**Hand-over after the clinic visit**

The clinic fits people who have lost a right hand below the elbow. It wants a motor-driven artificial hand with five digits, worked by two muscle electrodes. We expect 150 a year.

**Size and mass**
- At most 225 mm from cuff to longest fingertip, and 100 mm across palm and fingers without the thumb.
- At most 600 g, wrist coupling included.

**Grip**
- Carry 10 kg in a hook grip with the arm hanging, and 60 N on one bent finger.
- With the motors off, hold 25 N at a fingertip and 45 N at the thumb pad.
- Under power, press with 4.4 N at the index fingertip and 10.8 N at the thumb.
- Close the fingers in 1.5 s. Bring the thumb from beside the palm to opposite the fingers in 2 s.
- Show the wearer at a glance how firmly the hand grips.

**Arm side, fixed**
- Quick-disconnect plug of 40 mm, standing 17 mm out of the cuff. It locks by twenty 3 mm balls, 6.5 mm from its end, which stand out to 41.2 mm and must sink below 40 mm for release. Ten notches in its end stop it turning in the arm.
- A four-pole coaxial connector on the axis brings 7.4 V nominal (6.5 to 8.4 V), 6 A at most, and the electrode signals.
- The wearer sets the wrist angle with the other hand and takes the hand off without tools.

**Use**
- Daily use indoors, among dust and crumbs. It comes off for washing. The palm must feel soft and not slip.
- The clinic wants to exchange one damaged finger without replacing the hand.

**Maker**
A small prosthetics workshop. It won't buy injection moulds for the hard parts, and one technician assembles each hand with hand tools.

The designer's answer:

## Where six motors fit

To stay inside the 100 mm width, I set the fingers 21.5 mm apart. I use a 12 x 10 mm gear motor throughout: one per finger and two for the thumb.

| Choice | Taken | Weighed against it | Why it loses |
|---|---|---|---|
| Finger drive | Lead screw in the palm, two links to the finger | Worm drive inside the finger | Motor and worm are 32 + 21 = 53 mm long; finger segments are 29 to 50 mm |
| | | Cord on a winch | Must hold over 300 N with the motor off, so it needs a brake |
| Middle joints | Tendon from the knuckle, return spring | A motor each | Ten motors at about 1 A exceed the 6 A supply |
| Screw | 0.635 mm lead | M3 x 0.5 | About the same pull, but 27% more turns |
| Hard body parts | Printed nylon | Moulded nylon | Fifteen shapes, each needing a mould |

The thumb's outer part is 66 mm long, so a worm drive fits inside it. A second one lies in the palm and swings the thumb.

## A fingertip that costs twice

The tendon runs behind the knuckle at 7 mm radius and in front of the middle joint at 6.4 mm. It therefore bends the middle joint up to 7/6.4 = 1.09 times as far as the knuckle. A tip force loads the drive through both joints.

- Straight middle finger, 25 N: tendon 25 x 41 / 6.4 = 160 N. Knuckle torque 25 x (80 + 1.09 x 41) = 3.1 N·m.
- The links act on the screw's pull with a lever of 9.6 mm when straight, 8.9 mm at 15° and 16 mm when closed. Straight, the pull is 3,100 / 9.6 = 323 N; at 15° it is at most 3,100 / 8.9 = 348 N.
- Screw at its 2 mm undercut, 3.1 mm²: 111 MPa. Each link carries 175 N through 2.15 mm² beside its eye: 81 MPa. Even annealed, the steel yields near 400 MPa and the bronze near 140 MPa. The thrust bearing is rated at 830 N.

The thread's lead angle is 4.7° and its friction angle about 10°, so the screw locks itself. The rod is also the nut. Its keys slide in the housing, because the link pin lies 6 mm from the screw axis and would otherwise tilt it. The stroke is 18.4 mm.

The screw's collar runs between two thrust bearings, and a D-shaped socket slides on the motor shaft. Grip force thus stays out of the gearbox. A rubber ring behind the bearings cushions the open stop.

## What each axis has

| Axis | Needed | Available |
|---|---|---|
| Index knuckle, straight | 4.4 N x 115 mm = 0.51 N·m | 0.55 N·m |
| Thumb flexion | 10.8 N x 52 mm = 0.56 N·m | 0.82 N·m |
| Thumb rotation | about 0.2 N·m to stretch the skin (estimate) | 0.82 N·m |

At 1 A a finger motor gives 0.039 x 1/1.6 = 0.024 N·m, which the greased screw turns into about 72 N. After the losses in guide, pins and spring, I count on 0.55 N·m. A thumb motor at 0.9 A gives about 0.13 N·m. The 20:1 worm passes on a third of the multiplied torque.

A 45 N push on the thumb puts 45 x 52 / 8 = 293 N on one wheel tooth, or about 220 MPa in bending. The wheel is therefore bronze and the worm case-hardened. Annealed bronze would yield, so a hard-rolled temper must still be specified. Their 5° lead angle holds the thumb without a brake.

## A skin that moves with the thumb

A hinged cover would open a gap at the thumb's root. I take one silicone skin from the cuff over palm and thumb mound to the thumb's neck, of Shore A 20 and 1.2 mm thick where it stretches. Lips, seven pegs and a bead trapped between the palm and back plates hold it. Raised ribs give grip.

## A wrist that clicks and lets go

Twenty balls sit in a hardened cage, and a cam ring holds them out at 41.2 mm. The hand turns in clicks of 9° against ten sprung plungers. The connector's set screw sits beneath one of the hub's screws, which leaves room for all ten. In the last click of a half turn, a tab moves the cam ring and the balls can sink to 39.8 mm. Turning back locks them.

## Materials and making

| Pieces | Material | Process |
|---|---|---|
| Palm and back plates, finger segments, housings, metacarpal, thumb shells | PA12 | Nylon powder printing; running bores reamed |
| Cover; pads | Silicone; NBR | Moulded |
| Lead screw | 42CrMo4 | Turned, nickel-plated |
| Actuator rod | Phosphor bronze | Investment-cast, keys milled |
| Links; worm wheels | Phosphor bronze | Laser-cut; wheels then hobbed |
| Worms | 16MnCr5 | Turned, case-hardened, ground |
| Thumb arm | Aluminium 7075-T6 | Laser-cut, reamed |
| Hinge and cross pins; thumb shaft | Stainless 420 | Turned; sawn and ground |
| Cheek eyes | Stainless 303 | Turned |
| Return and cam springs | Stainless 301 | Wire-formed |
| Lens | Acrylic | Laser-cut |
| Control board, light ring | FR4 | Populated and reflowed |
| Thrust and end plates | Stainless 304 | Laser-cut |
| Ball cage, lock ring, cam ring | Stainless 420 | Turned, milled, hardened |
| Wrist hub, motor mount | Aluminium 6061-T6 | Turned; milled |

Printing lets the four finger lengths share one layout. It doesn't give running fits, so pivots are reamed and the rod's keyways cut to size. Steel eyes spread the knuckle pin's load in the nylon. Motors, bearings, bushes, plungers, force sensors, tendon ends and screws are bought.

## Wires that don't stretch

The control board, 63 x 41 mm, lies behind the finger motors. Each fingertip sensor's two wires follow the tendon's route, behind the knuckle and in front of the middle joint, so their length hardly changes. The thumb's eight wires cross close to its axes. A lit ring on the back shows grip force.

## Building and exchanging a finger

1. Build each finger with its drive as a module and set its tendon by two nuts.
2. Fit rotation drive, wrist and thumb to the palm plate.
3. Lay in the four modules, then the board, and plug in the leads.
4. Screw on the back plate loosely, fit ring and lens, stretch on the cover, tuck its bead between the plates and tighten the screws.

To exchange a finger, the technician loosens the back plate's screws to free the bead, peels the cover back, takes out the back plate's two hub screws, removes back plate and board, and lifts the module out. Cradle and rubber cushion hold it without screws of its own.

## Against the brief

- **Volume, 150 a year, by one technician with hand tools:** no injection moulds for the hard parts. The hours per hand, and a hand press for the lock ring's 0.06 mm fit, are to be settled on the first build.
- **Length:** met, 202 of 225 mm. **Width:** met, about 90 of 100 mm over the spread fingers.
- **Mass:** met on estimate. I budget 485 g; adding up the pieces gives nearer 530 g, of 600 g allowed. To be weighed.
- **10 kg hook, 60 N on one finger:** at the worst place on the inner segment, beside the middle joint, the load needs 60 x 39 mm = 2.3 N·m, still below the tip case. To be proof-loaded.
- **25 N and 45 N with motors off:** to be tested. Screw, links and bearing hold by the figures above, the gear teeth only in hard-rolled bronze; rod, pins, tendon ends and nylon must be proof-loaded.
- **Index, 4.4 N:** to be tested. A well-greased screw gives about 4.7 N with the finger straight, but 4.7 x 8.9 / 9.6 = 4.4 N at 15°, with nothing to spare. A screw short of grease drops the 4.7 N to about 3.6 N, a miss, so greasing is a service item. The link pin must also move outward for a longer lever; the closing time has room for the stroke.
- **Thumb, 10.8 N:** met, 0.82 / 0.052 = 16 N.
- **Closing times:** met unloaded. Fingers take 29 turns at 1,625 rpm, or 1.1 s of the 1.5 s at 6.5 V; the thumb takes 1.4 s of its 2 s at 6 V. To be timed with the skin on.
- **6 A:** 4 x 1 + 2 x 0.9 + 0.15 = 5.95 A with all six motors at their limits. That leaves under 1%, so the current is to be measured, and the controller must keep all six from peaking together.
- **Plug:** met as drawn in length (17 mm), notches (ten) and balls (41.2 and 39.8 mm). It is 40 mm across for the first 11.4 mm, but the hub from there to the cuff is 41 mm; if the arm's socket reaches that far, the hub must be turned down to 40 mm. Sunk, the balls clear by 0.1 mm a side, so the cam ring's play needs a tight tolerance.
- **Two electrodes:** wired through the connector; the control program that turns their signals into grips isn't written yet.
- **Wrist angle by the other hand, release without tools:** to be tested. Both need no tool, but the wearer must turn the wrist against about 5 N·m.
- **Finger exchange:** met, each module lifts out alone.
- **Grip display, soft palm that doesn't slip:** to be tested. The ring has one channel for brightness, and the palm is 1.5 mm of silicone, 2.2 mm at the ribs, on hard nylon; wearers must try both.
- **Dust and crumbs:** the skin shields the thumb joints; the finger joints are open. To be tested. The hand isn't watertight.

Two weak spots remain. With the forearm level and 10 kg hanging 35 mm beside the wrist axis, the wrist sees 3.4 N·m. Eight plungers would hold 2.8 N·m by their slopes and about 4 N·m only with friction. A wrist that slips can drop the load or turn on towards its release, so I fit ten, spaced between the hub's screws: 10/8 x 2.8 = 3.5 N·m by slopes alone. That is barely above the load, so the hold must be measured with greased detents before any hand goes to a wearer. The wrist is also a quarter stiffer to turn than with eight, about 10/8 x 4 = 5 N·m with friction, which wearers must try with their other hand. The level forearm also bends the wrist by about 10 N·m, which needs a test. The skin's stretch in full opposition, estimated at 80 to 115%, must be tried on the first moulding.

design.py (build123d, millimetres) builds the pieces and their assembly, and ends with product, the parts list, where each made piece names the folder of its shop programs. Its other words: bodies: what moves as one, the first standing still; joins: how the copies of a body hold; joints: a tree, each at 0 in the pose drawn; after: joints that move first; holds_by: the pair that keeps a setting, or hand, or load; stops: copies that meet at the end of a range; loops: pins that close a linkage; couples: gears, screws, belts and cables; followers: pushed along until they touch; springs: their two ends; cables: drawn only; order: each copy with the way it comes from, and how far; show: about six seconds of the product at work; stands: false if it is held, hung or bolted down; mounted: what a wall, door or bench holds; window: a spring in windows of both bodies; slings: cloth or cord fast to two bodies; bends: pressed aside as the other moves; part_of: the larger machine; yearly: how many are made in a year; spec: the ratings, loads, sizes and flows of such a product; drives: what moves each axis; tools: tool points with their payload; harnesses: wires and cables with their ends, holds and runs, cut to length; tolerances: datums, sizes and fits that matter, by piece. Part 1 of 3:

FILE: design.py
"""Right bionic hand: four lead-screw finger modules, a thumb with two worm drives and a quick-disconnect wrist."""
import math
from collections import namedtuple
from functools import cache

from build123d import *


ADD, CUT, KEEP = Mode.ADD, Mode.SUBTRACT, Mode.INTERSECT
FAR = 150  # beyond any piece
GAP = 0.4  # between printed faces that move
PLAY = 0.15  # between printed faces that locate
PRESS = 0.06  # interference of a press fit

# ---- Fingers: origin on the knuckle axis, z toward the tip, palm at -y
Finger = namedtuple("Finger", "place height inner outer curl")
FINGERS = {
    "Index": Finger(1.5, 130, 35.5, 47, 14),
    "Middle": Finger(0.5, 130, 39, 50, 16),
    "Ring": Finger(-0.5, 127.5, 33, 47, 14.5),
    "Little": Finger(-1.5, 121, 29, 41, 10),
}
FINGER_PITCH, FINGER_SPLAY, FINGER_ARCH, KNUCKLE_Y = 21.5, 3, 4, -10
FLEX = 90
ROOT_HALF, ROOT_R, ROOT_BACK, ROOT_SKIRT = 8.75, 8.5, 11.5, -4
FORK_HALF, FORK_TOP, FORK_BACK = 6.5, 10.8, 8
BELLY_ROOT, BELLY_END, BELLY_SHORT = -12.2, -10.2, 4  # the flat palm face of the inner segment
TONGUE_HALF, TONGUE_R, TONGUE_STOP = 5, 6.1, -1
CHEEK_HALF, CHEEK_R, MOUTH_HALF, MOUTH_TOP = 8.5, 8.2, 5.3, 11.8
TIP_R, TIP_HALF, TIP_TILT, TIP_SEAM, CREST = 6.5, 6.7, 25, 0.5, 0.6
PAD_SEAT, PAD_START, PAD_KNEE, PAD_CAP, PAD_CORNER = -3.6, -17.5, 3.4, (5, 7.4), 2.4
LINK_PIN, LINK_LENGTH, LINK_T, LINK_EYE, LINK_WAIST, LINK_X = (-6.5, 13.5), 13.5, 1, 2.1, 3, 3.55
OUTER_ANCHOR = (-1.2, 9.2)
TENDON_D, TENDON_X, TENDON_HALF, TENDON_ROOT_R, SHEAVE_R, SHEAVE_HALF, SHEAVE_GROOVE = 0.8, -0.7, 1.25, 7, 6.4, 1, 0.9
EYE_D, EYE_T, EYE_SHANK, EYE_LENGTH = 3.8, 1.2, 1.5, 4.6
STUD_D, STUD_SWAGE, STUD_END, ANCHOR_Z, ANCHOR_HALF, ANCHOR_RIM, WASHER_D, WASHER_T, NUT_T = 2, (-11.5, -6.5), -21.5, (-18.5, -14.1), 3.3, 0.3, 5, 0.3, 1.6
WIRE_LANE, WIRE_ROOT_R, WIRE_TONGUE_R, WIRE_BORE = (-5, -3), 4.2, 3.2, 4.2
WIRE_X, WIRE_GRIP, WIRE_SLIT, WIRE_EYE_Z = sum(WIRE_LANE) / 2, 1.4, 0.6, -22
SPRING_WIRE, SPRING_R, SPRING_TURNS, SPRING_PITCH, SPRING_X = 0.6, 5.5, 4, 0.65, 2.25
SPRING_LEGS, SPRING_PRELOAD, SPRING_BOSS, SPRING_FACE = (6, 6.5), 40, 9.2, 1.85
SENSOR_D, SENSOR_T, SENSOR_TAIL, SENSOR_W, SENSOR_Z = 7.6, 0.3, 9, 5, -1.3
PUCK_D, RELIEF_DEPTH, WELL_Y, FINGER_WELL, THUMB_WELL = 4.5, 0.7, (-13, -7), 5, 3.3

# ---- Pins and bushes
PIN_D, PIN_PLAY, PIN_LENGTH, PIN_HEAD, HEAD_T, PIN_KEY, PIN_KEY_DEPTH = 3, 0.04, 16, 5.4, 0.6, 1.5, 1.8
PIN_THREAD, PIN_TAPPED, PIN_DRILLED, PIN_KEY_DRILLED = 2, 4.8, 5.6, 2.6
CROSS_D, CROSS_HOLE, CROSS_RUN, CROSS_LENGTH, CROSS_HEAD, CROSS_SEAT, CROSS_CENTRE = 2, 1.94, 2.05, 15, 4.5, 7.6, 1.2
CHEEK_EYE, CHEEK_EYE_T = 6, PIN_LENGTH / 2 - FORK_HALF
DOWEL_HOLE, KNURL_LENGTH = 1.98, 3  # a dowel's seat in metal; the knurl of a pin that is pressed into nylon
BUSH_OD, BUSH_HOLE, BUSH_FLANGE, BUSH_T, BUSH_LONG, BUSH_SHORT, BUSH_SEAT = 4.5, 4.45, 7.5, 0.75, 5, 3, 5.5

# ---- N20 gear motor with encoder: origin on its front face, shaft along +z
MOTOR_W, MOTOR_H, MOTOR_GEARS, MOTOR_CAN, MOTOR_BACK, MOTOR_SCREWS = 12, 10, 9, 15, 32, 9
SHAFT_D, SHAFT_FLAT, SHAFT_LENGTH = 3, 1, 10
SOCKET_PLAY, SOCKET_DEPTH, SOCKET_MOUTH, SOCKET_PILOT, SOCKET_OFFSET, SOCKET_CHIPS = 0.025, 4.5, 3.1, 2.6, -0.2, 0.8  # the D-shaped socket that slides on the shaft
ENCODER_Z, ENCODER_TAB, MOTOR_BOSS, MOTOR_WALL, MOTOR_SCREW_ROOM = -27, 2.2, 4, 1.6, 2.8

# ---- Thrust ball bearing F5-10M and ball bearing MR85
BEARING_ID, BEARING_OD, BEARING_W, RACE_T, JOURNAL_D, RADIAL_OD, RADIAL_W = 5, 10, 4, 1.2, 4.97, 8, 2

# ---- Finger drive: origin on the knuckle axis, z along the rod
DRIVE_TILT, ROD_Y, ROD_D, ROD_HEAD, ROD_HEAD_HALF = 9, -9, 4.2, 5, 2.9
SCREW_Y, SCREW_D, SCREW_LEAD, SCREW_TIP, SCREW_RELIEF = -3, 2.85, 25.4 / 40, -8, (-35.2, -34)  # No. 4-40 UNC, greased
CARRIAGE_HALF, CARRIAGE_Z, NUT_SINK, CHANNEL_HALF, SLIDE_PLAY = ROD_HEAD_HALF, (-16.3, -8.8), 3.2, 4.3, 0.2
KEY_OUT, KEY_Y, KEY_LENGTH, KEY_PLAY, KEYWAY_HALF, SPINE_HALF = 5.1, (-6.6, -5), 4, 0.05, 5.2, 1.4
HOUSING_HALF, NOSE_R, NOSE_REACH, DRUM_R = 6.1, 7.6, 2.6, 6.2
HOUSING_END, HOUSING_FRONT, HOUSING_BACK, STOP_BACK = -35, -8.3, 2.8, 10
WIRE_EYE_Y = HOUSING_BACK + WIRE_GRIP / 2 + 0.1
LUG_X, LUG_Y, LUG_BACK, LUG_TOP, LUG_T, THRUST_T = 3.4, 6.3, 8.8, -28.5, 3.2, 1
THRUST_EAR, THRUST_EAR_Y, CUSHION_D, CUSHION_T, CUSHION_SQUEEZE, CUSHION_AT = 8.2, (-9, -2), 5, 2, 0.4, (3, -32.8)
BEARING_TOP = HOUSING_END - THRUST_T
BEARING_Z = BEARING_TOP - BEARING_W
COLLAR_D, COLLAR_Z, SCREW_TAIL, SCREW_FLOAT = 7.8, (BEARING_Z - 1.5, BEARING_Z), -45.2, 1
BUFFER_ID, BUFFER_CORD, BUFFER_Z = 5, 2, (-47.3, COLLAR_Z[0] - BEARING_W)
MOTOR_Z, SLEEVE_END, SLEEVE_WALL = -50, -59, 1.3
SLEEVE_HALF, SLEEVE_FRONT = MOTOR_H / 2 + SLEEVE_WALL, SCREW_Y - MOTOR_W / 2 - SLEEVE_WALL

# ---- Worm drives: origin on the motor's face, wheel toward +y
MODULE, WHEEL_TEETH, WHEEL_W, WHEEL_DOWELS, PRESSURE_ANGLE, BACKLASH = 0.8, 20, 5, 4.6, 20, 0.05
SECTOR_TEETH, WHEEL_HUB, SWING_CLOCK, FLEX_CLOCK = 8, 14, 45, -9
WORM_PITCH_D, WORM_LEAD, WORM_MID, WORM_NECK, WORM_CHAMFER = 9.2, math.pi * MODULE, 14, 7, 1.1
WORM_TAIL, WORM_RADIAL, WORM_THRUST, WORM_THREAD, WORM_SHOULDER, WORM_END = 2.7, 2.9, 5, (10.6, 17.4), 17.8, 21.3
WORM_CENTRES = (WORM_PITCH_D + MODULE * WHEEL_TEETH) / 2
WORM_HELIX = math.degrees(math.atan(MODULE / WORM_PITCH_D))
WORM_SEATS, WORM_ROOM, WHEEL_ROOM, MAGNET_ROOM, DOWEL_DEPTH, SHIM_T = (6.5, 19.1), 11.6, 18.4, 9, 7, 0.5
MOUNT_D, MOUNT_FLANGE, MOUNT_EAR, MOUNT_SCREWS = 13, (-1, 1), 4.8, [(-8.6, -3.8), (8.6, 3.8)]

# ---- Thumb
THUMB_Y, THUMB_FLEX, THUMB_SWING = -30, (-45, 15), (0, 90)
FLEX_X, FLEX_Z = 47, 73
SWING_X, SWING_Y, SWING_Z, SWING_SKEW = 23, -28, 36, 25
THUMB_ROWS = [  # z, pad side, nail side, half width, fullness
    (64.5, 49.5, 66.2, 7.4, 3), (70, 47, 66.8, 8.6, 3), (76, 45.5, 67.1, 9.3, 2.8), (84, 46, 67.4, 9.5, 2.5), (90, 47, 68, 9.5, 2.2),
    (96, 47.2, 69, 10.2, 2.2), (106, 47.8, 68.8, 10, 2.3), (114, 46.6, 68.4, 9.9, 2.4), (121, 46.4, 68.2, 9.7, 2.4),
    (128, 47.6, 67.9, 9, 2.3), (133, 50.6, 67.2, 7.6, 2.2), (136.5, 54.8, 65.5, 5.1, 2), (138, 57.6, 63.6, 2.9, 2), (138.5, 59.8, 61.6, 0.9, 2)]
THUMB_PAD = [(40, 105.5), (50.3, 107), (50.3, 129.6), (55, 134), (57.5, 141), (40, 141)]
THUMB_PAD_EDGE, THUMB_PAD_RADII, THUMB_PAD_LIP = [(40, 102.5), (52.6, 105.5), (52.6, 124.5), (58.5, 135), (59, 141), (40, 141)], (4, 20, 6), 1
THUMB_SCREW, THUMB_SCREW_SEAT, THUMB_SEAM_ROW = (65.2, 121), 3, 9
THUMB_HOLLOW = ((55, 62), (-35.5, -24.5), (121.2, 130.5))
THUMB_SENSOR_Z, THUMB_HUB, THUMB_HUB_HALF, THUMB_SLOT, THUMB_DUCT_X = 125, 12, 8.2, (-6.7, 6.2), 51.4
MOUND_ROWS = [  # sections that fan from the palm up to the thumb's neck: x, y, z on the fingers' side, the same on the wrist's side, half depth, fullness
    (-19, -14.5, 40, 5, -15, 17, 7.5, 2.2), (-11.5, -11.5, 54, 16.5, -13, 21, 16, 2.2), (-3.5, -14.5, 66, 33.5, -20.5, 23.5, 22, 2.2),
    (5.5, -20, 75.5, 50, -27.5, 33, 18.5, 2.3), (12.5, -22, 78.5, 58, -30, 44, 16, 2.4), (25, -25, 80.5, 65, -29.5, 56, 14, 2.5),
    (36, -27.5, 82, 68, -30, 68.5, 12.5, 2.5), (42.5, -29, 85, 68.7, -30, 79.5, 11.5, 2.5), (45.5, -30, 90, 69.3, -30, 89, 10.9, 2.2),
    (46.7, -30, 96, 69.4, -30, 96, 10.5, 2.1), (47.1, -30, 106, 69.3, -30, 106, 9.9, 2.1)]
MOUND_T, MOUND_BLEND, FOLD_W, FOLD_DEPTH = 1.2, 5, 0.5, 0.3
FOLD = [(20.5, 77), (14.5, 72.5), (8, 65), (5, 56), (6, 46.5), (11.5, 40.5), (18, 37.5), (26.5, 35.5), (35.5, 35), (44, 35.5)]
SOCKET_ROWS = [(25, SWING_Z + 6.6), (32, 49), (32, 60), (15, 78)]  # diameter and z
HEEL_AT, HEEL_D, HEEL_BACK, HEEL_HORN, WORM_WALL = (14, -20), 52, -14, 15, 1.5
NECK_X, NECK_Z, NECK_SEAM, CROTCH_X = 58, (92, 95), 0.3, 44.5
NECK_SIZE, NECK_CORNER, NECK_GRIP = (16.4, 15.2), 2.6, 0.5
COLUMN_D, COLUMN_TOP, WEB_T, WEB_END, WEB_CORNER, WEB_EDGE = 11, 60, 6, 44, 4.5, 1.5
ARM_HALF, ARM_T, ARM_HEEL, ARM_SCREWS, ARM_HOLE, ARM_SINK, ARM_PIVOT = 5, 4, (27.5, 43), [(32, 47.5), (39.5, 47.5), (37.5, 57.5)], 2.7, 5.7, 3.1
BRACKET_D, BRACKET_Z, SWING_SHAFT_Z, SWING_SHAFT_LENGTH = 8.4, (61, 66), 28.7, 37
BULKHEAD, PULLER_THREAD, PULLER_TAPPED, PULLER_DRILLED = ((3, 50), (-40, -6.5), (56, 69.5)), 1.6, 2.8, 3.6
BRACKET_HALF, HOME_LUG = 4, ((-9, -3), (-8, -4), (53, 64.5))
THUMB_EYE, THUMB_GRIP, THUMB_WINDOW = (52.6, -26.8, 87), 2.3, ((17.2, 21.4), (-26, 0), (66, 77))
TIE_POST, TIE_POST_D = (18.8, 64.6), 2.6  # for the cable tie of the thumb's lead

# ---- Palm
PALM_ROWS = [  # z, half width, front, back, fullness in front and behind
    (17, 29.2, -25, 25, 2, 2), (22, 29.3, -25, 25, 2, 2), (28, 30.5, -25.2, 25, 2.1, 2.1), (36, 33.6, -25.5, 24, 2.4, 2.4),
    (47, 37.8, -25.5, 24.5, 2.6, 3), (63, 41, -25.2, 26, 2.8, 3.5), (84, 42.4, -25, 26, 3.3, 3.7),
    (106, 43.3, -25.2, 26, 4.6, 3.8), (128, 43.6, -25.2, 26, 5, 3.8)]
SPLIT_Y, CUFF_Z, COLLAR_TOP = -2, (17, 25.5), 27.5
COVER_T, PLATE_T, SOCKET_T, LIP_T, LIP_DEPTH, LIP_RUNS = 1.5, 1.9, 1.3, 1.2, 0.8, ((31, 51), (63, 103))
COVER_PEGS = [(20.6, -23.6, 114.5), (0, -23.7, 113.5), (-20.7, -23.5, 106.5), (1.5, -30.6, 56), (5, -27.8, 37), (10.5, -29.7, 73.5), (32, -35.2, 30.5)]
BEAD_X, BEAD_Z, BEAD_LEAN, BEAD_LENGTH, BEAD_W, BEAD_H = 37.6, 65, 3.4, 24, 1.4, 3
COVER_PEG_D, COVER_PEG_DEPTH, COVER_PEG_GRIP, BACK_T, CRUSH_RIBS = 3, 4, 0.3, 2.7, ((-33.5, -32), (-15.5, -13))
RIB_H, GROOVE_W, GROOVE_TOP, GROOVE_PITCH, GROOVES = 0.7, 1.2, 107, 9.5, 8
GROOVE_ENDS = (38, 38, 38, 0, -6, -9.5, -11, -13.5)
RIB_EDGE = [(-27, 38.5), (-19, 36.5), (-11, 39), (-5, 46), (0, 58), (7, 70), (18, 77), (33, 80)]
SCALLOP_Z, SCALLOP_FLAT, SCALLOP_HALF, CUSP_Z, BACK_EDGE_Z = -12.7, 6.3, 9.3, -10, -4.8
DOME_R, DOME_Y, DOME_Z, DOME_T = 170, 21, 58, 2
BROW_R, BROW_Y, BROW_Z, BROW_SKEW, BROW_SLOPE, BROW_RUNOUT = 60, 4.3, 123.3, 10, 40, 24
SCOOP_AT, SCOOP_SIZE = (53.7, 3, 97), (12, 32)
PLATE_SCREWS = [(20.6, 112, 12), (0, 110.5, 12), (-20.7, 104, 12), (35.6, 57, 16), (-35.6, 57, 16)]  # x, z, length
KNUCKLE_BOSS, SIDE_BOSS, STAY_T, STAY_Y, STAY_END = (6.8, 10), (5.6, 7.4), 2, -12, 78
RING_Z, RING_OUT, RING_IN, RING_CORNER, RING_FLOOR, BOARD_T = 77, 35, 22, 1, -2, 1
BEZEL_FOOT, BEZEL_TOP, BEZEL_H, BEZEL_BLEND, LENS_T, LENS_LEDGE, CENTRE_TOP, CENTRE_H = 50, 40, 1.5, 2, 1.5, 0.8, 12, 3
RING_WINDOW, RING_SOCKET_X = ((-5, 15), (-17.6, -11.3)), 2
BOARD_Y, BOARD_HALF, BOARD_Z, BOARD_CORNER = 8.5, 31.5, (47, 88), 5
BOARD_POSTS, POST_D, M2_CLEAR = [(-17.7, 58.5), (17.7, 58.5), (0, 77)], 5.2, 2.2
LOWER_SOCKETS = {"Wrist": ("J1", 5), "Index": ("J2", 23.6), "Middle": ("J3", 13.6), "Ring": ("J4", -3.6), "Little": ("J5", -23.6), "Rotation": ("J6", -13.6)}  # x
UPPER_SOCKETS = {"Thumb": ("J7", 14.2), "Index": ("J8", 23.2), "Middle": ("J9", 5.2), "Ring": ("J10", -12), "Little": ("J11", -19), "Light": ("J12", -3.5)}  # x

# ---- Wrist: the prosthetic quick-disconnect plug of 40 mm
PLUG_D, BALLS, BALL_D, BALL_R, BALL_Z, BALL_POCKET, BALL_PHASE = 40, 20, 3, 19.1, 6.5, 3.1, 15
CAGE_STEP, CAGE_TOP = 8.2, 11.4
CROWN_NOTCHES, CROWN_DEPTH, CROWN_R = 10, 0.9, 8
CAGE_BORE, CAGE_NECK, CAGE_RECESS, CAGE_RECESS_Z, CAGE_CORNER = 25, 28, 35.4, 3, 0.8
CLICK, DETENT_R, DETENT_D, PLUNGER_CLICKS = 180 / BALLS, 16.2, 2.4, (0, 6, 11, 14, 17, 20, 26, 31, 34, 37)
CAM_GROOVE, CAM_FLOOR, CAM_PLAY, CAM_D, CAM_SCALLOP, CAM_SCALLOP_R, BALL_TRAVEL = (28.4, 35.8), 4.9, 0.1, 35.15, 6, 19.9, 0.7
CAM_Z = (CAM_FLOOR + CAM_PLAY, CAGE_STEP - CAM_PLAY)
DOG_D, DOG_R, DOG_END, DOG_SLOT, DOG_ANGLE = 2.6, 16.1, 1, 3, BALL_PHASE + 90
CAM_SPRING_D, CAM_SPRING_WIRE, CAM_SPRING_LENGTH, CAM_SPRING_R, CAM_WINDOW, WINDOW_CORNER = 2.2, 0.3, 8, 15.7, 1.1, 1
HUB_D, HUB_Z = 41, 11.6
HUB_SEAT, HUB_TOP, HUB_ROOM, HUB_FLOOR, HUB_END, HUB_PLAY = 39.6, 24, 25, 17, 2.9, 0.12
HUB_SCREW_Z, HUB_SCREW_R, HUB_SCREW_ANGLES, SEAT_TOP = 21, 23.3, (215, 275, 35, 95), HUB_TOP + 1
COAX_SET_Z, COAX_SET_ANGLE = 14.4, 214  # beneath a hub screw, clear of the plungers
COAX_D, COAX_LENGTH = 14, 14
END_D, END_T, END_HOLE, END_TAB, END_SCREW_R, END_SCREW_ANGLE = 28, 2, 12.6, 17, 9.8, 90

# ---- Frames
KNUCKLE = {name: Pos(f.place * FINGER_PITCH, KNUCKLE_Y, f.height) * Rot(0, f.place * FINGER_SPLAY, 0) * Rot(0, 0, -f.place * FINGER_ARCH) for name, f in FINGERS.items()}
MIDDLE = {name: KNUCKLE[name] * Pos(0, 0, f.inner) for name, f in FINGERS.items()}
TIP = {name: Pos(0, -f.curl, f.outer - TIP_R) * Rot(TIP_TILT, 0, 0) for name, f in FINGERS.items()}
TILT, UPRIGHT = Rot(DRIVE_TILT, 0, 0), Rot(-DRIVE_TILT, 0, 0)
DRIVE = {name: KNUCKLE[name] * TILT for name in FINGERS}
SCREW_AXIS = Pos(0, SCREW_Y, 0) * Rot(0, 0, -90)
TO_X, TO_MINUS_X, TO_Y, TO_MINUS_Y, FLIP = Rot(0, 90, 0), Rot(0, -90, 0), Rot(-90, 0, 0), Rot(90, 0, 0), Rot(180, 0, 0)
LINK_TOP = (UPRIGHT * Pos(0, *LINK_PIN)).position
LINK_LEAN = math.degrees(math.asin((LINK_TOP.Y - ROD_Y) / LINK_LENGTH))
ROD_PIN_Z = LINK_TOP.Z - LINK_LENGTH * math.cos(math.radians(LINK_LEAN))
STROKE = ROD_PIN_Z - LINK_TOP.Y + math.sqrt(LINK_LENGTH**2 - (LINK_TOP.Z + ROD_Y) ** 2)
WHEEL = Pos(0, WORM_CENTRES, WORM_MID) * TO_X
FLEX_DRIVE = Plane((FLEX_X + WORM_CENTRES, THUMB_Y, FLEX_Z + WORM_MID), x_dir=(0, -1, 0), z_dir=(0, 0, -1)).location
SWING_DRIVE = Pos(SWING_X, SWING_Y, SWING_Z) * Rot(0, 0, 180 - SWING_SKEW) * WHEEL.inverse()
SWING_MOTOR = SWING_DRIVE * Rot(0, 0, -90)
SWING_WHEEL, FLEX_WHEEL = SWING_DRIVE * WHEEL * Rot(0, 0, SWING_CLOCK), FLEX_DRIVE * WHEEL * Rot(0, 0, FLEX_CLOCK)
FLEX_AXIS = Pos(FLEX_X, THUMB_Y, FLEX_Z)
SWING_AXIS = Pos(SWING_X, SWING_Y, 0)
ARM = Pos(0, THUMB_Y - WHEEL_W / 2, 0) * TO_MINUS_Y
STUD = Pos(TENDON_X, TENDON_ROOT_R, 0)
SHEAVE_EXIT = math.degrees(math.atan2(*OUTER_ANCHOR[::-1]) + math.acos(SHEAVE_R / math.hypot(*OUTER_ANCHOR)))
EYE = Pos(TENDON_X, *OUTER_ANCHOR) * Rot(SHEAVE_EXIT, 0, 0)
FINGER_SENSOR = Pos(0, PAD_SEAT, SENSOR_Z) * TO_MINUS_Y
THUMB_SENSOR = Plane((THUMB_PAD[1][0], THUMB_Y, THUMB_SENSOR_Z), x_dir=(0, -1, 0), z_dir=(-1, 0, 0)).location
BEAD = Pos(BEAD_X, SPLIT_Y, BEAD_Z) * Rot(0, BEAD_LEAN, 0)
DOME_CENTRE = Pos(0, DOME_Y - DOME_R, DOME_Z)
BROW = Pos(0, BROW_Y, BROW_Z) * Rot(0, -BROW_SKEW, 0) * Plane.YZ.location
FACING_BACK = Plane((0, 0, 0), x_dir=(-1, 0, 0), z_dir=(0, 1, 0)).location
LIGHT = DOME_CENTRE * Rot(math.degrees(math.asin((RING_Z - DOME_Z) / DOME_R)), 0, 0) * Pos(0, DOME_R, 0) * FACING_BACK
BOARD = Pos(0, BOARD_Y, 0) * FACING_BACK
CAM_SPRING_ANGLES = (BALL_PHASE, BALL_PHASE + 180)
CAM_SPRINGS = [Rot(0, 0, angle) * Pos(CAM_SPRING_R, -CAM_SPRING_LENGTH / 2, CAM_FLOOR + CAM_PLAY / 2) * TO_Y for angle in CAM_SPRING_ANGLES]
BALL_ANGLES = [BALL_PHASE + 360 * k / BALLS for k in range(BALLS)]


# ---- Features
def spot(frame, x=0, y=0, z=0):
    """A point of a frame, in the frame above."""
    return [round(v, 4) for v in (frame * Pos(x, y, z)).position]


def way(frame, x=0, y=0, z=0):
    """A direction of a frame, in the frame above."""
    return [round(v, 6) for v in (frame * Pos(x, y, z)).position - frame.position]


def polar(radius, angle):
    return radius * math.cos(math.radians(angle)), radius * math.sin(math.radians(angle))


def both(half, middle=0):
    return middle - half, middle + half


def block(x, y, z, mode=ADD):
    """A box between two values on each axis."""
    add(Solid.make_box(*(abs(b - a) for a, b in (x, y, z)), Plane((min(x), min(y), min(z)))), mode=mode)


def peg(d, x=0, y=0, z=0, mode=ADD):
    """A cylinder along the axis that is given two values."""
    start, end = (Vector(*(v[k] if isinstance(v, tuple) else v for v in (x, y, z))) for k in (0, 1))
    add(Solid.make_cylinder(d / 2, (end - start).length, Plane(start, z_dir=end - start)), mode=mode)


def bore(d, x=0, y=0, z=0):
    peg(d, x, y, z, CUT)


def lead_in(d, at, out, size=0.3):
    """A chamfer on the mouth of a bore."""
    add(Solid.make_cone(d / 2 - size, d / 2 + 2 * size, 3 * size, Plane(Vector(at) - Vector(out) * 2 * size, z_dir=out)), mode=CUT)


def outline(*points, mode=ADD):
    """A polygon in the sketch, whichever way round its corners are given."""
    area = sum(a[0] * b[1] - b[0] * a[1] for a, b in zip(points, points[1:] + points[:1]))
    Polygon(*(points if area > 0 else points[::-1]), align=None, mode=mode)


def turned(*points, mode=ADD):
    """A profile of (diameter, z) corners, revolved about z."""
    add(Solid.revolve(Face(Wire.make_polygon([(d / 2, 0, z) for d, z in points])), 360, Axis.Z), mode=mode)


def drill_point(d, angle=118):
    return d / 2 / math.tan(math.radians(angle / 2))


def drilled(d, mouth, floor):
    """A blind hole along z that ends in the drill's point."""
    turned((0, mouth), (d, mouth), (d, floor), (0, floor + math.copysign(drill_point(d), floor - mouth)), mode=CUT)


def hexagon(across, mode=ADD):
    RegularPolygon(across / 2, 6, major_radius=False, mode=mode)


def oval(z, x0, x1, y0, y1, front=2.5, back=None, widest=None, count=24):
    """Points round a section; a fullness of 2 is an ellipse, of 6 nearly a rectangle."""
    middle, points = (y0 + y1) / 2 if widest is None else widest, []
    for k in range(count):
        c, s = polar(1, 90 + 360 * k / count)
        n, depth = (back or front, y1 - middle) if s > 0 else (front, middle - y0)
        r = (abs(c) ** n + abs(s) ** n) ** (-1 / n)
        points.append(Vector((x0 + x1) / 2 + (x1 - x0) / 2 * r * c, middle + depth * r * s, z))
    return points


def slanted(x0, y0, z0, x1, y1, z1, half, n, count=28):
    """Points round a section that spans two points; they start on the fingers' side."""
    start, end, ring = Vector(x0, y0, z0), Vector(x1, y1, z1), oval(0, 0, 1, -half, half, n, count=count)
    return [start + (end - start) * p.X + Vector(0, p.Y, 0) for p in ring[count // 4:] + ring[:count // 4]]


def crested(points):
    """A finger's section with the ridge that runs along its back."""
    return [points[0] + (points[0] - points[len(points) // 2]).normalized() * CREST, *points[1:]]


def even(rows, count):
    """Rows at even steps, on curves through the given ones that never overshoot them."""
    steps = [math.hypot(b[0] - a[0], max(abs(v - u) for u, v in zip(a[1:], b[1:]))) for a, b in zip(rows, rows[1:])]
    rates = [[(v - u) / h for u, v in zip(a, b)] for a, b, h in zip(rows, rows[1:], steps)]
    slopes = [rates[0], *([2 * p * q / (p + q) if p * q > 0 else 0 for p, q in zip(a, b)] for a, b in zip(rates, rates[1:])), rates[-1]]
    out = []
    for i in range(count):
        s, k = i * sum(steps) / (count - 1), 0
        while k < len(steps) - 1 and s > steps[k]:
            s, k = s - steps[k], k + 1
        t, h = s / steps[k], steps[k]
        out.append([(1 + 2 * t) * (1 - t) ** 2 * a + t * (1 - t) ** 2 * h * p + t * t * (3 - 2 * t) * b + t * t * (t - 1) * h * q
                    for a, b, p, q in zip(rows[k], rows[k + 1], slopes[k], slopes[k + 1])])
    return out


def skin(rings, wall=0):
    """A smooth solid through rings of points, or the solid that lies one wall inside it."""
    wires, last = [], len(rings) - 1
    for i, ring in enumerate(rings):
        points, axis = [], (ring[len(ring) // 3] - ring[0]).cross(ring[-len(ring) // 3] - ring[0]).normalized()
        for k, p in enumerate(ring):
            normal = (ring[(k + 1) % len(ring)] - ring[k - 1]).cross(rings[min(i + 1, last)][k] - rings[max(i - 1, 0)][k]).normalized()
            points.append(p - (normal - axis * normal.dot(axis) * (1 - min(i / 2, (last - i) / 2, 1))) * wall)  # the end rings stay flat
        wires.append(Wire([Edge.make_spline(points, periodic=True, parameters=list(range(len(points) + 1)))]))
    return Solid.make_loft(wires)


# ---- Outer bodies
@cache
def inner_body(name):
    length = FINGERS[name].inner
    rows = [(-ROOT_R - 1, ROOT_HALF - 0.2, -12, ROOT_BACK - 0.5), (0, ROOT_HALF, -13, ROOT_BACK), (FORK_TOP, ROOT_HALF, -13.6, ROOT_BACK - 0.3),
            (length - CHEEK_R, CHEEK_HALF - 0.3, -11.8, 9.9), (length + TONGUE_R + 1, CHEEK_HALF - 0.3, -10, 9.6)]
    return skin([crested(oval(z, -half, half, front, back, 3.6, 3.4, 0, 16)) for z, half, front, back in even(rows, 9)])


@cache
def outer_body(name):
    """Upright at the middle joint, then curled toward the palm; all four tips are alike."""
    waist = (TIP[name] * Pos(0, 0, PAD_START)).position
    rows = [(-2 * CHEEK_R, 0, 0, CHEEK_HALF - 0.5, -7.6, 9.6, 3), (0, 0, 0, CHEEK_HALF, -7.8, 10, 3), (waist.Z / 2, waist.Y / 4, 0.4 * TIP_TILT, 8, -8.1, 9, 2.7)]
    rows += [(*spot(TIP[name], z=z)[:0:-1], TIP_TILT, half, -depth, depth - CREST / 2, n) for z, half, depth, n in ((PAD_START, 7.1, 7.3, 2.4), (-10, 6.95, 7.1, 2.3), (-3, 6.8, 6.7, 2.2))]
    rings = [[(Pos(0, y, z) * Rot(tilt, 0, 0) * Pos(p)).position for p in crested(oval(0, -half, half, front, back, n, n, 0, 16))] for z, y, tilt, half, front, back, n in even(rows, 16)]
    rings += [[(TIP[name] * Pos(p)).position for p in oval(z, *both(r * TIP_HALF / TIP_R), -r, r, 2.1, count=16)] for r, z in (polar(TIP_R, a) for a in (0, 22, 42, 58, 72, 83))]
    return skin(rings)


@cache
def thumb_body(wall=0):
    return skin([oval(z - wall, x0 + wall, x1 - wall, *both(half - wall, THUMB_Y), n) for z, x0, x1, half, n in even(THUMB_ROWS, 28) if half > 3 * wall])


@cache
def mound_body(wall=0):
    """It starts inside the palm and runs on past the thumb's neck."""
    return skin([slanted(*row) for row in even(MOUND_ROWS, 24)], wall)


@cache
def palm_body(wall=0):
    rows = [(CUFF_Z[0] - 3 - wall / 2, *PALM_ROWS[0][1:]), *PALM_ROWS, (PALM_ROWS[-1][0] + 2 + wall / 2, *PALM_ROWS[-1][1:])]
    return skin([oval(z, -half, half, y0, y1, front, back, 0) for z, half, y0, y1, front, back in even(rows, 18)], wall)


def dome(wall=0):
    """The crown of the back of the hand, which dips to the slanting line of the knuckles."""
    with BuildPart() as crown:
        add(Solid.make_sphere(DOME_R - wall).moved(DOME_CENTRE))
        with BuildSketch(Plane(BROW)):
            with BuildLine():
                brow = CenterArc(polar(-BROW_R, BROW_SLOPE), BROW_R - wall, BROW_RUNOUT, 45)
                Polyline(brow @ 0, brow @ 0 - (brow % 0) * BROW_R, (FAR, BROW_R), brow @ 1)
            make_face()
        extrude(amount=60, both=True, mode=CUT)
    return crown.part


# ---- Fingers
def hinge_seat(z=0):
    """The bore of a hinge pin, with a recess for its head and one for its screw."""
    bore(PIN_D, both(FAR), 0, z)
    for side in (1, -1):
        bore(PIN_HEAD + 0.3, (side * PIN_LENGTH / 2, side * FAR), 0, z)


def cross_pin_seat(y, z):
    bore(CROSS_HOLE, both(FAR), y, z)
    bore(CROSS_HEAD + 0.3, (CROSS_SEAT, FAR), y, z)


def inner_segment(name):
    length = FINGERS[name].inner
    lip = -BELLY_SHORT
    leg_y = SPRING_R + SPRING_WIRE / 2
    middle = lambda x: Plane.YZ.offset(x).shift_origin((x, 0, length))
    with BuildPart() as segment:
        add(inner_body(name))
        with BuildSketch(Plane.YZ):  # side view: round root, flat belly, round tongue
            Circle(ROOT_R)
            outline(polar(ROOT_R, 200), (BELLY_ROOT, FORK_TOP - 2.5), (BELLY_ROOT, FORK_TOP), (BELLY_END, length + lip), (0, length + lip),
                    (0, length + TONGUE_STOP), (ROOT_BACK + 2, length + TONGUE_STOP), (ROOT_BACK + 2, ROOT_SKIRT), (0, ROOT_SKIRT))
            with Locations((0, length)):
                Circle(TONGUE_R)
        extrude(amount=ROOT_HALF + 2, both=True, mode=KEEP)
        block(both(FORK_HALF), (-FAR, FORK_BACK), (-FAR, FORK_TOP), CUT)
        for side in (1, -1):  # room for the cheeks of the outer segment
            with BuildSketch(middle(side * TONGUE_HALF)):
                Circle(CHEEK_R + GAP)
                outline(polar(CHEEK_R + GAP, 275), (-15, -10.6), (-15, 10), (15, 10), (15, TONGUE_STOP - GAP), (0, TONGUE_STOP - GAP))
            extrude(amount=side * ROOT_HALF, mode=CUT)
        for side in (1, -1):  # slits for the drag links
            with BuildSketch(Plane.YZ.offset(side * LINK_X)):
                with Locations((LINK_PIN[0] - 5, LINK_PIN[1] - 2)):
                    RectangleRounded(10 + 2 * (LINK_EYE + GAP), 4 + 2 * (LINK_EYE + GAP), LINK_EYE)
            extrude(amount=LINK_T / 2 + SLIDE_PLAY, both=True, mode=CUT)
        with BuildSketch(Plane.YZ.offset(WIRE_LANE[0])):  # tendon and wires cross from the back to the palm side, 3 mm apart
            outline((0.5, FORK_TOP - 1), (FORK_BACK - 1, FORK_TOP - 1), (1.5, length - TONGUE_R - 1), (-4.8, length + lip + 0.5), (BELLY_END + 1.5, length + lip + 0.5))
        extrude(amount=TENDON_X + TENDON_HALF - WIRE_LANE[0], mode=CUT)
        block(both(TENDON_HALF, TENDON_X), (0, TENDON_ROOT_R + 2 * TENDON_D), (-FAR, 0), CUT)
        with BuildSketch(middle(TENDON_X)):  # slot for the sheave of the outer segment
            Circle(SHEAVE_R + TENDON_D)
        extrude(amount=TENDON_HALF, both=True, mode=CUT)
        with BuildSketch(middle(WIRE_LANE[0])):
            outline((0, -TONGUE_R - 1.5), (-7, lip), (-7, 7), (2.5, 7), (2.5, 0))
            Circle(WIRE_TONGUE_R, mode=CUT)
        extrude(amount=WIRE_LANE[1] - WIRE_LANE[0], mode=CUT)
        with BuildSketch(middle(SPRING_FACE)):  # the spring sits on a boss, its leg against a shoulder
            outline((-7, lip), (-7, 7), (7, 7), (7, TONGUE_STOP), (leg_y + 1, TONGUE_STOP), (leg_y, -3.5), (leg_y, -SPRING_LEGS[0] - GAP), (3, -SPRING_LEGS[0] - GAP), (2, -leg_y - GAP), (-3.5, -leg_y - GAP))
            Circle(SPRING_BOSS / 2, mode=CUT)
        extrude(amount=TONGUE_HALF - SPRING_FACE, mode=CUT)
        bore(CHEEK_EYE - PRESS, both(FAR))
        bore(PIN_D, both(FAR), 0, length)
        cross_pin_seat(*LINK_PIN)
    return segment.part


@cache
def pad_pocket():
    """All that lies in front of the seat of a finger pad, in the frame of the tip; the pad caps the tip, which is what meets the thumb."""
    with BuildPart() as pocket:
        with BuildSketch(Plane.YZ) as side:
            outline((-14, PAD_START - 1.5), (PAD_SEAT, PAD_START), (PAD_SEAT, PAD_KNEE), PAD_CAP, (PAD_CAP[0], 14), (-14, 14))
            for z, radius in ((PAD_START, PAD_CORNER), (PAD_KNEE, 0.8)):
                fillet(side.vertices().sort_by_distance((PAD_SEAT, z, 0))[0], radius)
        extrude(amount=14, both=True)
    return pocket.part


def sensor_well(frame, depth):
    """The force sensor lies on the flat seat of its pad, with its tabs in this well."""
    with Locations(frame):
        block(both(SENSOR_W / 2 + 0.2), WELL_Y, (-depth, 1), CUT)


@cache
def sensor_relief():
    """The hollow in a pad's back: only its rim is bonded, and its middle rests on the sensor by a puck."""
    with BuildPart() as relief:
        with BuildSketch():
            Circle((SENSOR_D + GAP) / 2)
            Rectangle(SENSOR_D + GAP, -WELL_Y[0] - 1, align=(Align.CENTER, Align.MAX))
        extrude(amount=RELIEF_DEPTH)
        turned((0, SENSOR_T), (PUCK_D, SENSOR_T), (PUCK_D + GAP, RELIEF_DEPTH), (0, RELIEF_DEPTH), mode=CUT)
    return relief.part


def wire_duct(name):
    """The ends of the duct from the sensor's well to the mouth of an outer segment; the sensor's plug passes it."""
    return Vector(spot(TIP[name] * FINGER_SENSOR, -0.3, WELL_Y[0] + 1.5, WIRE_BORE / 2 + 0.2 - FINGER_WELL)), Vector(WIRE_LANE[1], 2.8, MOUTH_TOP - 1.4)


def outer_segment(name):
    leg_y = SPRING_R + SPRING_WIRE / 2
    with BuildPart() as sheave:  # the tendon winds on and off it without sliding
        peg(2 * SHEAVE_R, z=both(SHEAVE_HALF))
        Torus(SHEAVE_R - TENDON_D / 2 + SHEAVE_GROOVE, SHEAVE_GROOVE, mode=CUT)
    with BuildPart() as segment:
        add(outer_body(name))
        with BuildSketch(Plane.YZ):  # round cheeks
            Circle(CHEEK_R)
            outline((-FAR, TONGUE_STOP), (FAR, TONGUE_STOP), (FAR, FAR), (-FAR, FAR))
        extrude(amount=CHEEK_HALF + 2, both=True, mode=KEEP)
        with BuildSketch(Plane.YZ):  # the mouth; the spring's leg bears on its back wall
            Circle(TONGUE_R + GAP)
            outline((-20, -20), (TONGUE_R + GAP, -20), (TONGUE_R + GAP, 0), (leg_y, 0), (leg_y, SPRING_LEGS[1] + GAP), (leg_y - 1.3, MOUTH_TOP), (-20, MOUTH_TOP))
            outline((0, -20), (20, -20), (20, TONGUE_STOP), (0, TONGUE_STOP))
        extrude(amount=MOUTH_HALF, both=True, mode=CUT)
        add(pad_pocket().moved(TIP[name]), mode=CUT)
        with BuildSketch(Plane(TIP[name]).offset(-1)):  # the seam across the back of the tip
            outline((0, 0), (12, 2), (12, 12), (-12, 12), (-12, 2))
            Circle(TIP_R - 0.2, mode=CUT)
        extrude(amount=TIP_SEAM, mode=CUT)
        sensor_well(TIP[name] * FINGER_SENSOR, FINGER_WELL)
        top, bottom = wire_duct(name)
        with Locations(Plane(top, z_dir=bottom - top).location):
            bore(WIRE_BORE, z=(0, (bottom - top).length))
        add(sheave.part.moved(Pos(TENDON_X, 0, 0) * TO_X))
        block(both(SHEAVE_HALF, TENDON_X), (OUTER_ANCHOR[0] + EYE_D / 2 + SLIDE_PLAY, SHEAVE_R + 0.3), (TONGUE_STOP + GAP, MOUTH_TOP + GAP))
        for side, reach in ((1, MOUTH_HALF), (-1, WIRE_LANE[1])):  # two lugs carry the anchor pin close beside the tendon's eye
            with BuildSketch(Plane.YZ.offset(reach)):
                with Locations((OUTER_ANCHOR[0], OUTER_ANCHOR[1] + 1)):
                    SlotCenterToCenter(2, EYE_D + 1, rotation=90)
            extrude(amount=TENDON_X + side * SHEAVE_HALF - reach)
        hinge_seat()
        cross_pin_seat(*OUTER_ANCHOR)
    return segment.part


def make_index_inner_segment():
    return inner_segment("Index")


def make_middle_inner_segment():
    return inner_segment("Middle")


def make_ring_inner_segment():
    return inner_segment("Ring")


def make_little_inner_segment():
    return inner_segment("Little")


def make_index_outer_segment():
    return outer_segment("Index")


def make_middle_outer_segment():
    return outer_segment("Middle")


def make_ring_outer_segment():
    return outer_segment("Ring")


def make_little_outer_segment():
    return outer_segment("Little")


def make_finger_pad():
    with BuildPart() as pad:
        add(pad_pocket())
        add(outer_body("Index").moved(TIP["Index"].inverse()), mode=KEEP)
        add(sensor_relief().moved(FINGER_SENSOR), mode=CUT)
    return pad.part


def make_knuckle_housing():
    floor, nut, lug = KEY_Y[1] + KEY_PLAY, CARRIAGE_HALF + GAP, TENDON_ROOT_R + ANCHOR_HALF
    upright = lambda y, z: tuple(spot(UPRIGHT, 0, y, z)[1:])
    with BuildPart() as housing:
        with BuildSketch(Plane.YZ):
            with Locations((-NOSE_REACH / 2, 0)):
                SlotCenterToCenter(NOSE_REACH, 2 * NOSE_R)
            outline((-NOSE_R - NOSE_REACH, 0), (-NOSE_R - NOSE_REACH, -12), (HOUSING_FRONT, -22), (HOUSING_FRONT, HOUSING_END), (LUG_BACK, HOUSING_END),
                    upright(13.4, LUG_TOP), upright(7.4, LUG_TOP), (HOUSING_BACK, -19), upright(8.6, -12), upright(STOP_BACK, -8),
                    upright(STOP_BACK, ROOT_SKIRT), upright(NOSE_R, ROOT_SKIRT), upright(NOSE_R, 0))  # the ledge stops the finger from bending backward
        extrude(amount=HOUSING_HALF, both=True)
        with BuildSketch(Plane.YZ.offset(TENDON_X)):  # the tendon's two nuts clamp this lug
            outline((0, ANCHOR_Z[0] - ANCHOR_RIM), (lug, ANCHOR_Z[0] - ANCHOR_RIM), (lug, ANCHOR_Z[1]), (TENDON_ROOT_R, STUD_SWAGE[1]), (0, STUD_SWAGE[1]))
        extrude(amount=ANCHOR_HALF, both=True)
        block(both(CHANNEL_HALF), (-FAR, floor), both(FAR), CUT)  # rod and links run between two cheeks, round a drum
        for (x0, x1), radius in ((both(ROD_HEAD_HALF), TENDON_ROOT_R + TENDON_D / 2), ((ROD_HEAD_HALF, CHANNEL_HALF), DRUM_R), ((-CHANNEL_HALF, -ROD_HEAD_HALF), DRUM_R)):
            with BuildSketch(Plane.YZ.offset(x0)):
                outline((-20, 0), (1, 0), (1, 12), (-20, 12))
                Circle(radius, mode=CUT)
            extrude(amount=x1 - x0, mode=CUT)
        block(both(nut), (floor, SCREW_Y + nut), (HOUSING_END, SCREW_TIP + GAP), CUT)
        block(both(KEYWAY_HALF), (KEY_Y[0] - KEY_PLAY, floor), both(FAR), CUT)  # the keyways run right through
        block(both(KEYWAY_HALF), (-FAR, ROD_Y + CROSS_D / 2 + SLIDE_PLAY), (ROD_PIN_Z - STROKE - CROSS_D, ROD_PIN_Z + CROSS_D), CUT)  # rebates keep the rod's pin centred
        with BuildSketch(Plane.YZ.offset(TENDON_X)):  # tendon groove; its walls keep the stud from turning
            outline((floor, 8), (floor, 0), (TENDON_ROOT_R - STUD_D, 0), (TENDON_ROOT_R - STUD_D, ANCHOR_Z[1]), (12, ANCHOR_Z[1]), (12, 8))
            Circle(TENDON_ROOT_R - TENDON_D / 2, mode=CUT)
        extrude(amount=TENDON_HALF, both=True, mode=CUT)
        with Locations(STUD):  # the stud is laid into a slot, and its washer then sits in a recess
            bore(M2_CLEAR, z=ANCHOR_Z)
            block(both(M2_CLEAR / 2), (0, FAR), (ANCHOR_Z[0] - ANCHOR_RIM, ANCHOR_Z[1]), CUT)
            bore(WASHER_D + SLIDE_PLAY, z=(ANCHOR_Z[0] - 3, ANCHOR_Z[0]))
            block(both(FAR), (-WASHER_D / 2, FAR), (ANCHOR_Z[1], ANCHOR_Z[1] + NUT_T + GAP), CUT)
        with BuildSketch(Plane.YZ.offset(WIRE_LANE[0])):  # lane for the sensor wires
            outline((-3.5, 8), (-3.5, 0), (WIRE_ROOT_R - 0.1, 0), (WIRE_ROOT_R, -10), (HOUSING_BACK + 0.2, -19), (12, -19), (12, 8))
            Circle(WIRE_ROOT_R, mode=CUT)
        extrude(amount=WIRE_LANE[1] - WIRE_LANE[0], mode=CUT)
        bore(BUSH_HOLE, both(FAR))
        for side in (1, -1):
            bore(BUSH_FLANGE + 0.3, (side * BUSH_SEAT, side * FAR))
            lead_in(BUSH_OD, (side * BUSH_SEAT, 0, 0), (side, 0, 0))
            bore(3, side * LUG_X, LUG_Y, (HOUSING_END, HOUSING_END + 4.5))  # M2 inserts
        peg(WIRE_GRIP + 2, WIRE_X, WIRE_EYE_Y, both(1, WIRE_EYE_Z))  # a clip that the sensor wires are pressed into
        bore(WIRE_GRIP, WIRE_X, WIRE_EYE_Y, both(1, WIRE_EYE_Z))
        block(both(WIRE_SLIT / 2, WIRE_X), (WIRE_EYE_Y, WIRE_EYE_Y + 2), both(1, WIRE_EYE_Z), CUT)
        with BuildSketch(Plane.YZ):  # the rod's pin goes in through this notch
            with Locations((ROD_Y - CROSS_D, ROD_PIN_Z)):
                SlotCenterToCenter(2 * CROSS_D, CROSS_D + GAP)
        extrude(amount=-HOUSING_HALF, mode=CUT)
    return housing.part


def flange_outline():
    """The face that motor housing, thrust plate and knuckle housing share."""
    with Locations((0, (SLEEVE_FRONT + LUG_BACK) / 2)):
        RectangleRounded(2 * SLEEVE_HALF, LUG_BACK - SLEEVE_FRONT, 1.5)
    with Locations((LUG_X, LUG_Y), (-LUG_X, LUG_Y)):
        Circle(M2_CLEAR / 2, mode=CUT)


def motor_seat(top, d=BUSH_OD):
    """Holes for the boss and the two screws of a gear motor whose face lies on z = 0."""
    bore(d, z=(0, top))
    for x in both(MOTOR_SCREWS / 2):
        bore(1.8, x, 0, (0, top))
        bore(MOTOR_SCREW_ROOM, x, 0, (MOTOR_WALL, top))


def make_motor_housing():
    with BuildPart() as housing:
        with BuildSketch(Plane.XY.offset(BEARING_TOP)):
            flange_outline()
        extrude(amount=-LUG_T)
        with BuildSketch(Plane.XY.offset(BEARING_TOP)):
            with Locations((0, SCREW_Y)):
                RectangleRounded(2 * SLEEVE_HALF, MOTOR_W + 2 * SLEEVE_WALL, 1.5)
        extrude(amount=SLEEVE_END - BEARING_TOP)
        with Locations(SCREW_AXIS):
            block(both(MOTOR_W / 2 + PLAY), both(MOTOR_H / 2 + PLAY), (SLEEVE_END, MOTOR_Z), CUT)
            bore(BEARING_OD + KEY_PLAY, z=(BUFFER_Z[0], BEARING_TOP))
            lead_in(BEARING_OD, (0, 0, BEARING_TOP), (0, 0, 1))
        with Locations(SCREW_AXIS * Pos(0, 0, MOTOR_Z)):
            motor_seat(BEARING_TOP - MOTOR_Z)
    return housing.part

def make_thrust_plate():
    with BuildPart() as plate:
        with BuildSketch():
            flange_outline()
            with Locations((0, sum(THRUST_EAR_Y) / 2)):  # two ears pass the finger's pull into the palm
                RectangleRounded(2 * THRUST_EAR, THRUST_EAR_Y[1] - THRUST_EAR_Y[0], 0.8)
            with Locations((0, SCREW_Y)):
                Circle(BEARING_ID / 2 + GAP, mode=CUT)
        extrude(amount=THRUST_T)
    return plate.part


KEYS = [(CARRIAGE_Z[0], CARRIAGE_Z[0] + KEY_LENGTH), (ROD_PIN_Z + 1 - KEY_LENGTH, ROD_PIN_Z + 1)]


def rod_casting(stock=0):
    with BuildPart() as rod:
        for z in KEYS:  # keys at the nut and behind the head take the links' side load and the rod's offset
            block(both(KEY_OUT), (KEY_Y[0] - stock, KEY_Y[1] + stock), z)
        chamfer(rod.edges().filter_by(Axis.Y), 0.4)
        block(both(ROD_HEAD_HALF), (KEY_Y[1] - GAP, 0), KEYS[1], CUT)
        block(both(CARRIAGE_HALF), (KEY_Y[0], SCREW_Y + CARRIAGE_HALF), CARRIAGE_Z)
        block(both(SPINE_HALF), (ROD_Y, KEY_Y[1] - GAP), (CARRIAGE_Z[1], ROD_PIN_Z))
        peg(ROD_D, 0, ROD_Y, (CARRIAGE_Z[1] - 1, ROD_PIN_Z))
        with BuildSketch(Plane.YZ):  # the knee between rod and carriage
            outline((ROD_Y - ROD_HEAD / 2, CARRIAGE_Z[1]), (KEY_Y[0], CARRIAGE_Z[1]), (KEY_Y[0], CARRIAGE_Z[0]), (KEY_Y[0] - GAP, CARRIAGE_Z[0]), (ROD_Y - ROD_HEAD / 2, CARRIAGE_Z[1] - 1))
        extrude(amount=ROD_HEAD_HALF, both=True)
        with BuildSketch(Plane.YZ):
            with Locations((ROD_Y, ROD_PIN_Z)):
                RectangleRounded(ROD_HEAD, ROD_HEAD, 0.8)
        extrude(amount=ROD_HEAD_HALF, both=True)
        block(both(ROD_HEAD_HALF), (KEY_Y[0] - GAP, KEY_Y[0]), KEYS[1])
    return rod.part


def make_actuator_rod():
    """Rod and nut are one piece of bronze."""
    with BuildPart() as rod:
        add(rod_casting())
        bore(DOWEL_HOLE, both(FAR), ROD_Y, ROD_PIN_Z)
        bore(SCREW_D, 0, SCREW_Y, CARRIAGE_Z)
        with Locations((0, SCREW_Y, CARRIAGE_Z[0])):  # leads the screw in
            turned((0, 0), (NUT_SINK, 0), (0, NUT_SINK / 2), mode=CUT)
    return rod.part


SCREW_CORE, SCREW_SOCKET = 2, MOTOR_Z + SHAFT_LENGTH + SCREW_FLOAT
SCREW_PROFILE = [(SCREW_CORE, SCREW_TIP), (SCREW_D, SCREW_TIP - 0.4), (SCREW_D, SCREW_RELIEF[0]), (JOURNAL_D - 0.6, SCREW_RELIEF[0]), (JOURNAL_D, SCREW_RELIEF[0] - 0.3),
                 (JOURNAL_D, COLLAR_Z[1]), (COLLAR_D, COLLAR_Z[1])]
TAIL_PROFILE = [(JOURNAL_D - 0.6, SCREW_TAIL), (JOURNAL_D, SCREW_TAIL + 0.3), (JOURNAL_D, COLLAR_Z[0]), (COLLAR_D, COLLAR_Z[0])]


def shaft_socket(mouth, floor):
    """A broached socket for the N20's 3 mm D shaft: it takes the torque, and passes no thrust to the gearbox."""
    drilled(SOCKET_MOUTH, mouth, floor - SOCKET_DEPTH)
    with Locations((0, SOCKET_OFFSET)):
        drilled(SOCKET_PILOT, mouth, floor + SOCKET_CHIPS)
    with BuildSketch(Plane.XY.offset(mouth)) as section:
        Circle(SHAFT_D / 2 + SOCKET_PLAY)
        with Locations((0, SHAFT_FLAT + SOCKET_PLAY)):
            Rectangle(2 * SHAFT_D, SHAFT_D, align=(Align.CENTER, Align.MIN), mode=CUT)
    extrude(section.sketch, amount=floor - mouth, mode=CUT)


def make_lead_screw():
    """Its collar lies between two thrust bearings; a rubber ring behind them cushions knocks and the open stop."""
    with BuildPart() as screw:
        turned((0, SCREW_TIP), *SCREW_PROFILE, *TAIL_PROFILE[::-1], (0, SCREW_TAIL))
        turned((SCREW_CORE, SCREW_RELIEF[0]), (COLLAR_D, SCREW_RELIEF[0]), (COLLAR_D, SCREW_RELIEF[1]), (SCREW_CORE, SCREW_RELIEF[1]), mode=CUT)
        shaft_socket(SCREW_TAIL, SCREW_SOCKET)
    return screw.part


def make_cheek_eye():
    """It spreads the knuckle pin's load over a cheek of the inner segment."""
    with BuildPart() as eye:
        turned((PIN_D, 0), (CHEEK_EYE - 0.3, 0), (CHEEK_EYE, 0.15), (CHEEK_EYE, CHEEK_EYE_T), (PIN_D, CHEEK_EYE_T))
    return eye.part


def make_drag_link():
    with BuildPart() as link:
        with BuildSketch():
            Rectangle(LINK_LENGTH, LINK_WAIST, align=(Align.MIN, Align.CENTER))
            with Locations((0, 0), (LINK_LENGTH, 0)):
                Circle(LINK_EYE)
                Circle(CROSS_RUN / 2, mode=CUT)
        extrude(amount=LINK_T)
    return link.part


def pin_profile(d, length, head):
    """A headed pin from its tip; the head bears on z = 0."""
    return [(d - 0.3, -length), (d, -length + 0.3), (d, 0), (head, 0), (head, HEAD_T)]


def make_hinge_pin():
    with BuildPart() as pin:
        turned((0, -PIN_LENGTH), *pin_profile(PIN_D - PIN_PLAY, PIN_LENGTH, PIN_HEAD), (0, HEAD_T))
        drilled(PIN_KEY, HEAD_T, HEAD_T - PIN_KEY_DRILLED)
        with BuildSketch(Plane.XY.offset(HEAD_T)):
            hexagon(PIN_KEY + KEY_PLAY)
        extrude(amount=-PIN_KEY_DEPTH, mode=CUT)
        drilled(PIN_THREAD - 0.4, -PIN_LENGTH, PIN_DRILLED - PIN_LENGTH)
        bore(PIN_THREAD, z=(-PIN_LENGTH, PIN_TAPPED - PIN_LENGTH))
    return pin.part


def make_cross_pin():
    with BuildPart() as pin:
        turned((0, -CROSS_LENGTH), *pin_profile(CROSS_D, CROSS_LENGTH, CROSS_HEAD), (CROSS_CENTRE, HEAD_T), (0, HEAD_T - CROSS_CENTRE / 2))
    return pin.part


@cache
def spring_path():
    """Leg, coil and leg of the return spring, round the x axis."""
    coil = Edge.make_helix(SPRING_PITCH, SPRING_PITCH * SPRING_TURNS, SPRING_R).moved(Plane.YZ.offset(SPRING_X).location)
    return [Edge.make_line(coil @ 0 - (coil % 0) * SPRING_LEGS[0], coil @ 0), coil, Edge.make_line(coil @ 1, coil @ 1 + (coil % 1) * SPRING_LEGS[1])]


def make_return_spring():
    path = Wire(spring_path())
    with BuildPart() as spring:
        with BuildSketch(Plane(path @ 0, z_dir=path % 0)):
            Circle(SPRING_WIRE / 2)
        sweep(path=path)
    return spring.part


# ---- Thumb
WORM_OD, WORM_ROOT = WORM_PITCH_D + 2 * MODULE, WORM_PITCH_D - 2.5 * MODULE
WORM_PROFILE = [(PIN_D - PIN_PLAY - 0.6, WORM_END), (PIN_D - PIN_PLAY, WORM_END - 0.3), (PIN_D - PIN_PLAY, WORM_SHOULDER), (WORM_NECK, WORM_SHOULDER),
                (WORM_NECK, WORM_THREAD[1]), (WORM_OD, WORM_THREAD[1] - WORM_CHAMFER), (WORM_OD, WORM_THREAD[0] + WORM_CHAMFER), (WORM_NECK, WORM_THREAD[0]),
                (WORM_NECK, WORM_THRUST + BEARING_W), (JOURNAL_D, WORM_THRUST + BEARING_W), (JOURNAL_D, WORM_TAIL + 0.2), (JOURNAL_D - 0.4, WORM_TAIL)]
WORM_SOCKET = SHAFT_LENGTH + GAP


def worm_gap(d):
    """The width of the worm's groove at a diameter."""
    return WORM_LEAD / 2 + BACKLASH + (d - WORM_PITCH_D) * math.tan(math.radians(PRESSURE_ANGLE))


def make_worm():
    over = WORM_OD + 0.3
    section = Face(Wire.make_polygon([(d / 2, 0, side * worm_gap(d) / 2) for d, side in ((WORM_ROOT, -1), (over, -1), (over, 1), (WORM_ROOT, 1))]))
    turn = Solid.sweep(section, Wire([Edge.make_helix(WORM_LEAD, WORM_LEAD, WORM_PITCH_D / 2)]), is_frenet=True)
    with BuildPart() as worm:
        turned((0, WORM_END), *WORM_PROFILE, (0, WORM_TAIL))
        for k in range(-2, 2):
            add(turn.moved(Pos(0, 0, WORM_MID + k * WORM_LEAD) * Rot(0, 0, 90)), mode=CUT)
        shaft_socket(WORM_TAIL, WORM_SOCKET)
    return worm.part


def worm_seats():
    """Seats for the two ball bearings on a worm's own journal."""
    bore(RADIAL_OD - 1, z=(MOTOR_WALL, WORM_RADIAL))
    bore(RADIAL_OD, z=(WORM_RADIAL, WORM_THRUST))
    bore(BEARING_OD + KEY_PLAY, z=(WORM_THRUST, WORM_SEATS[0]))
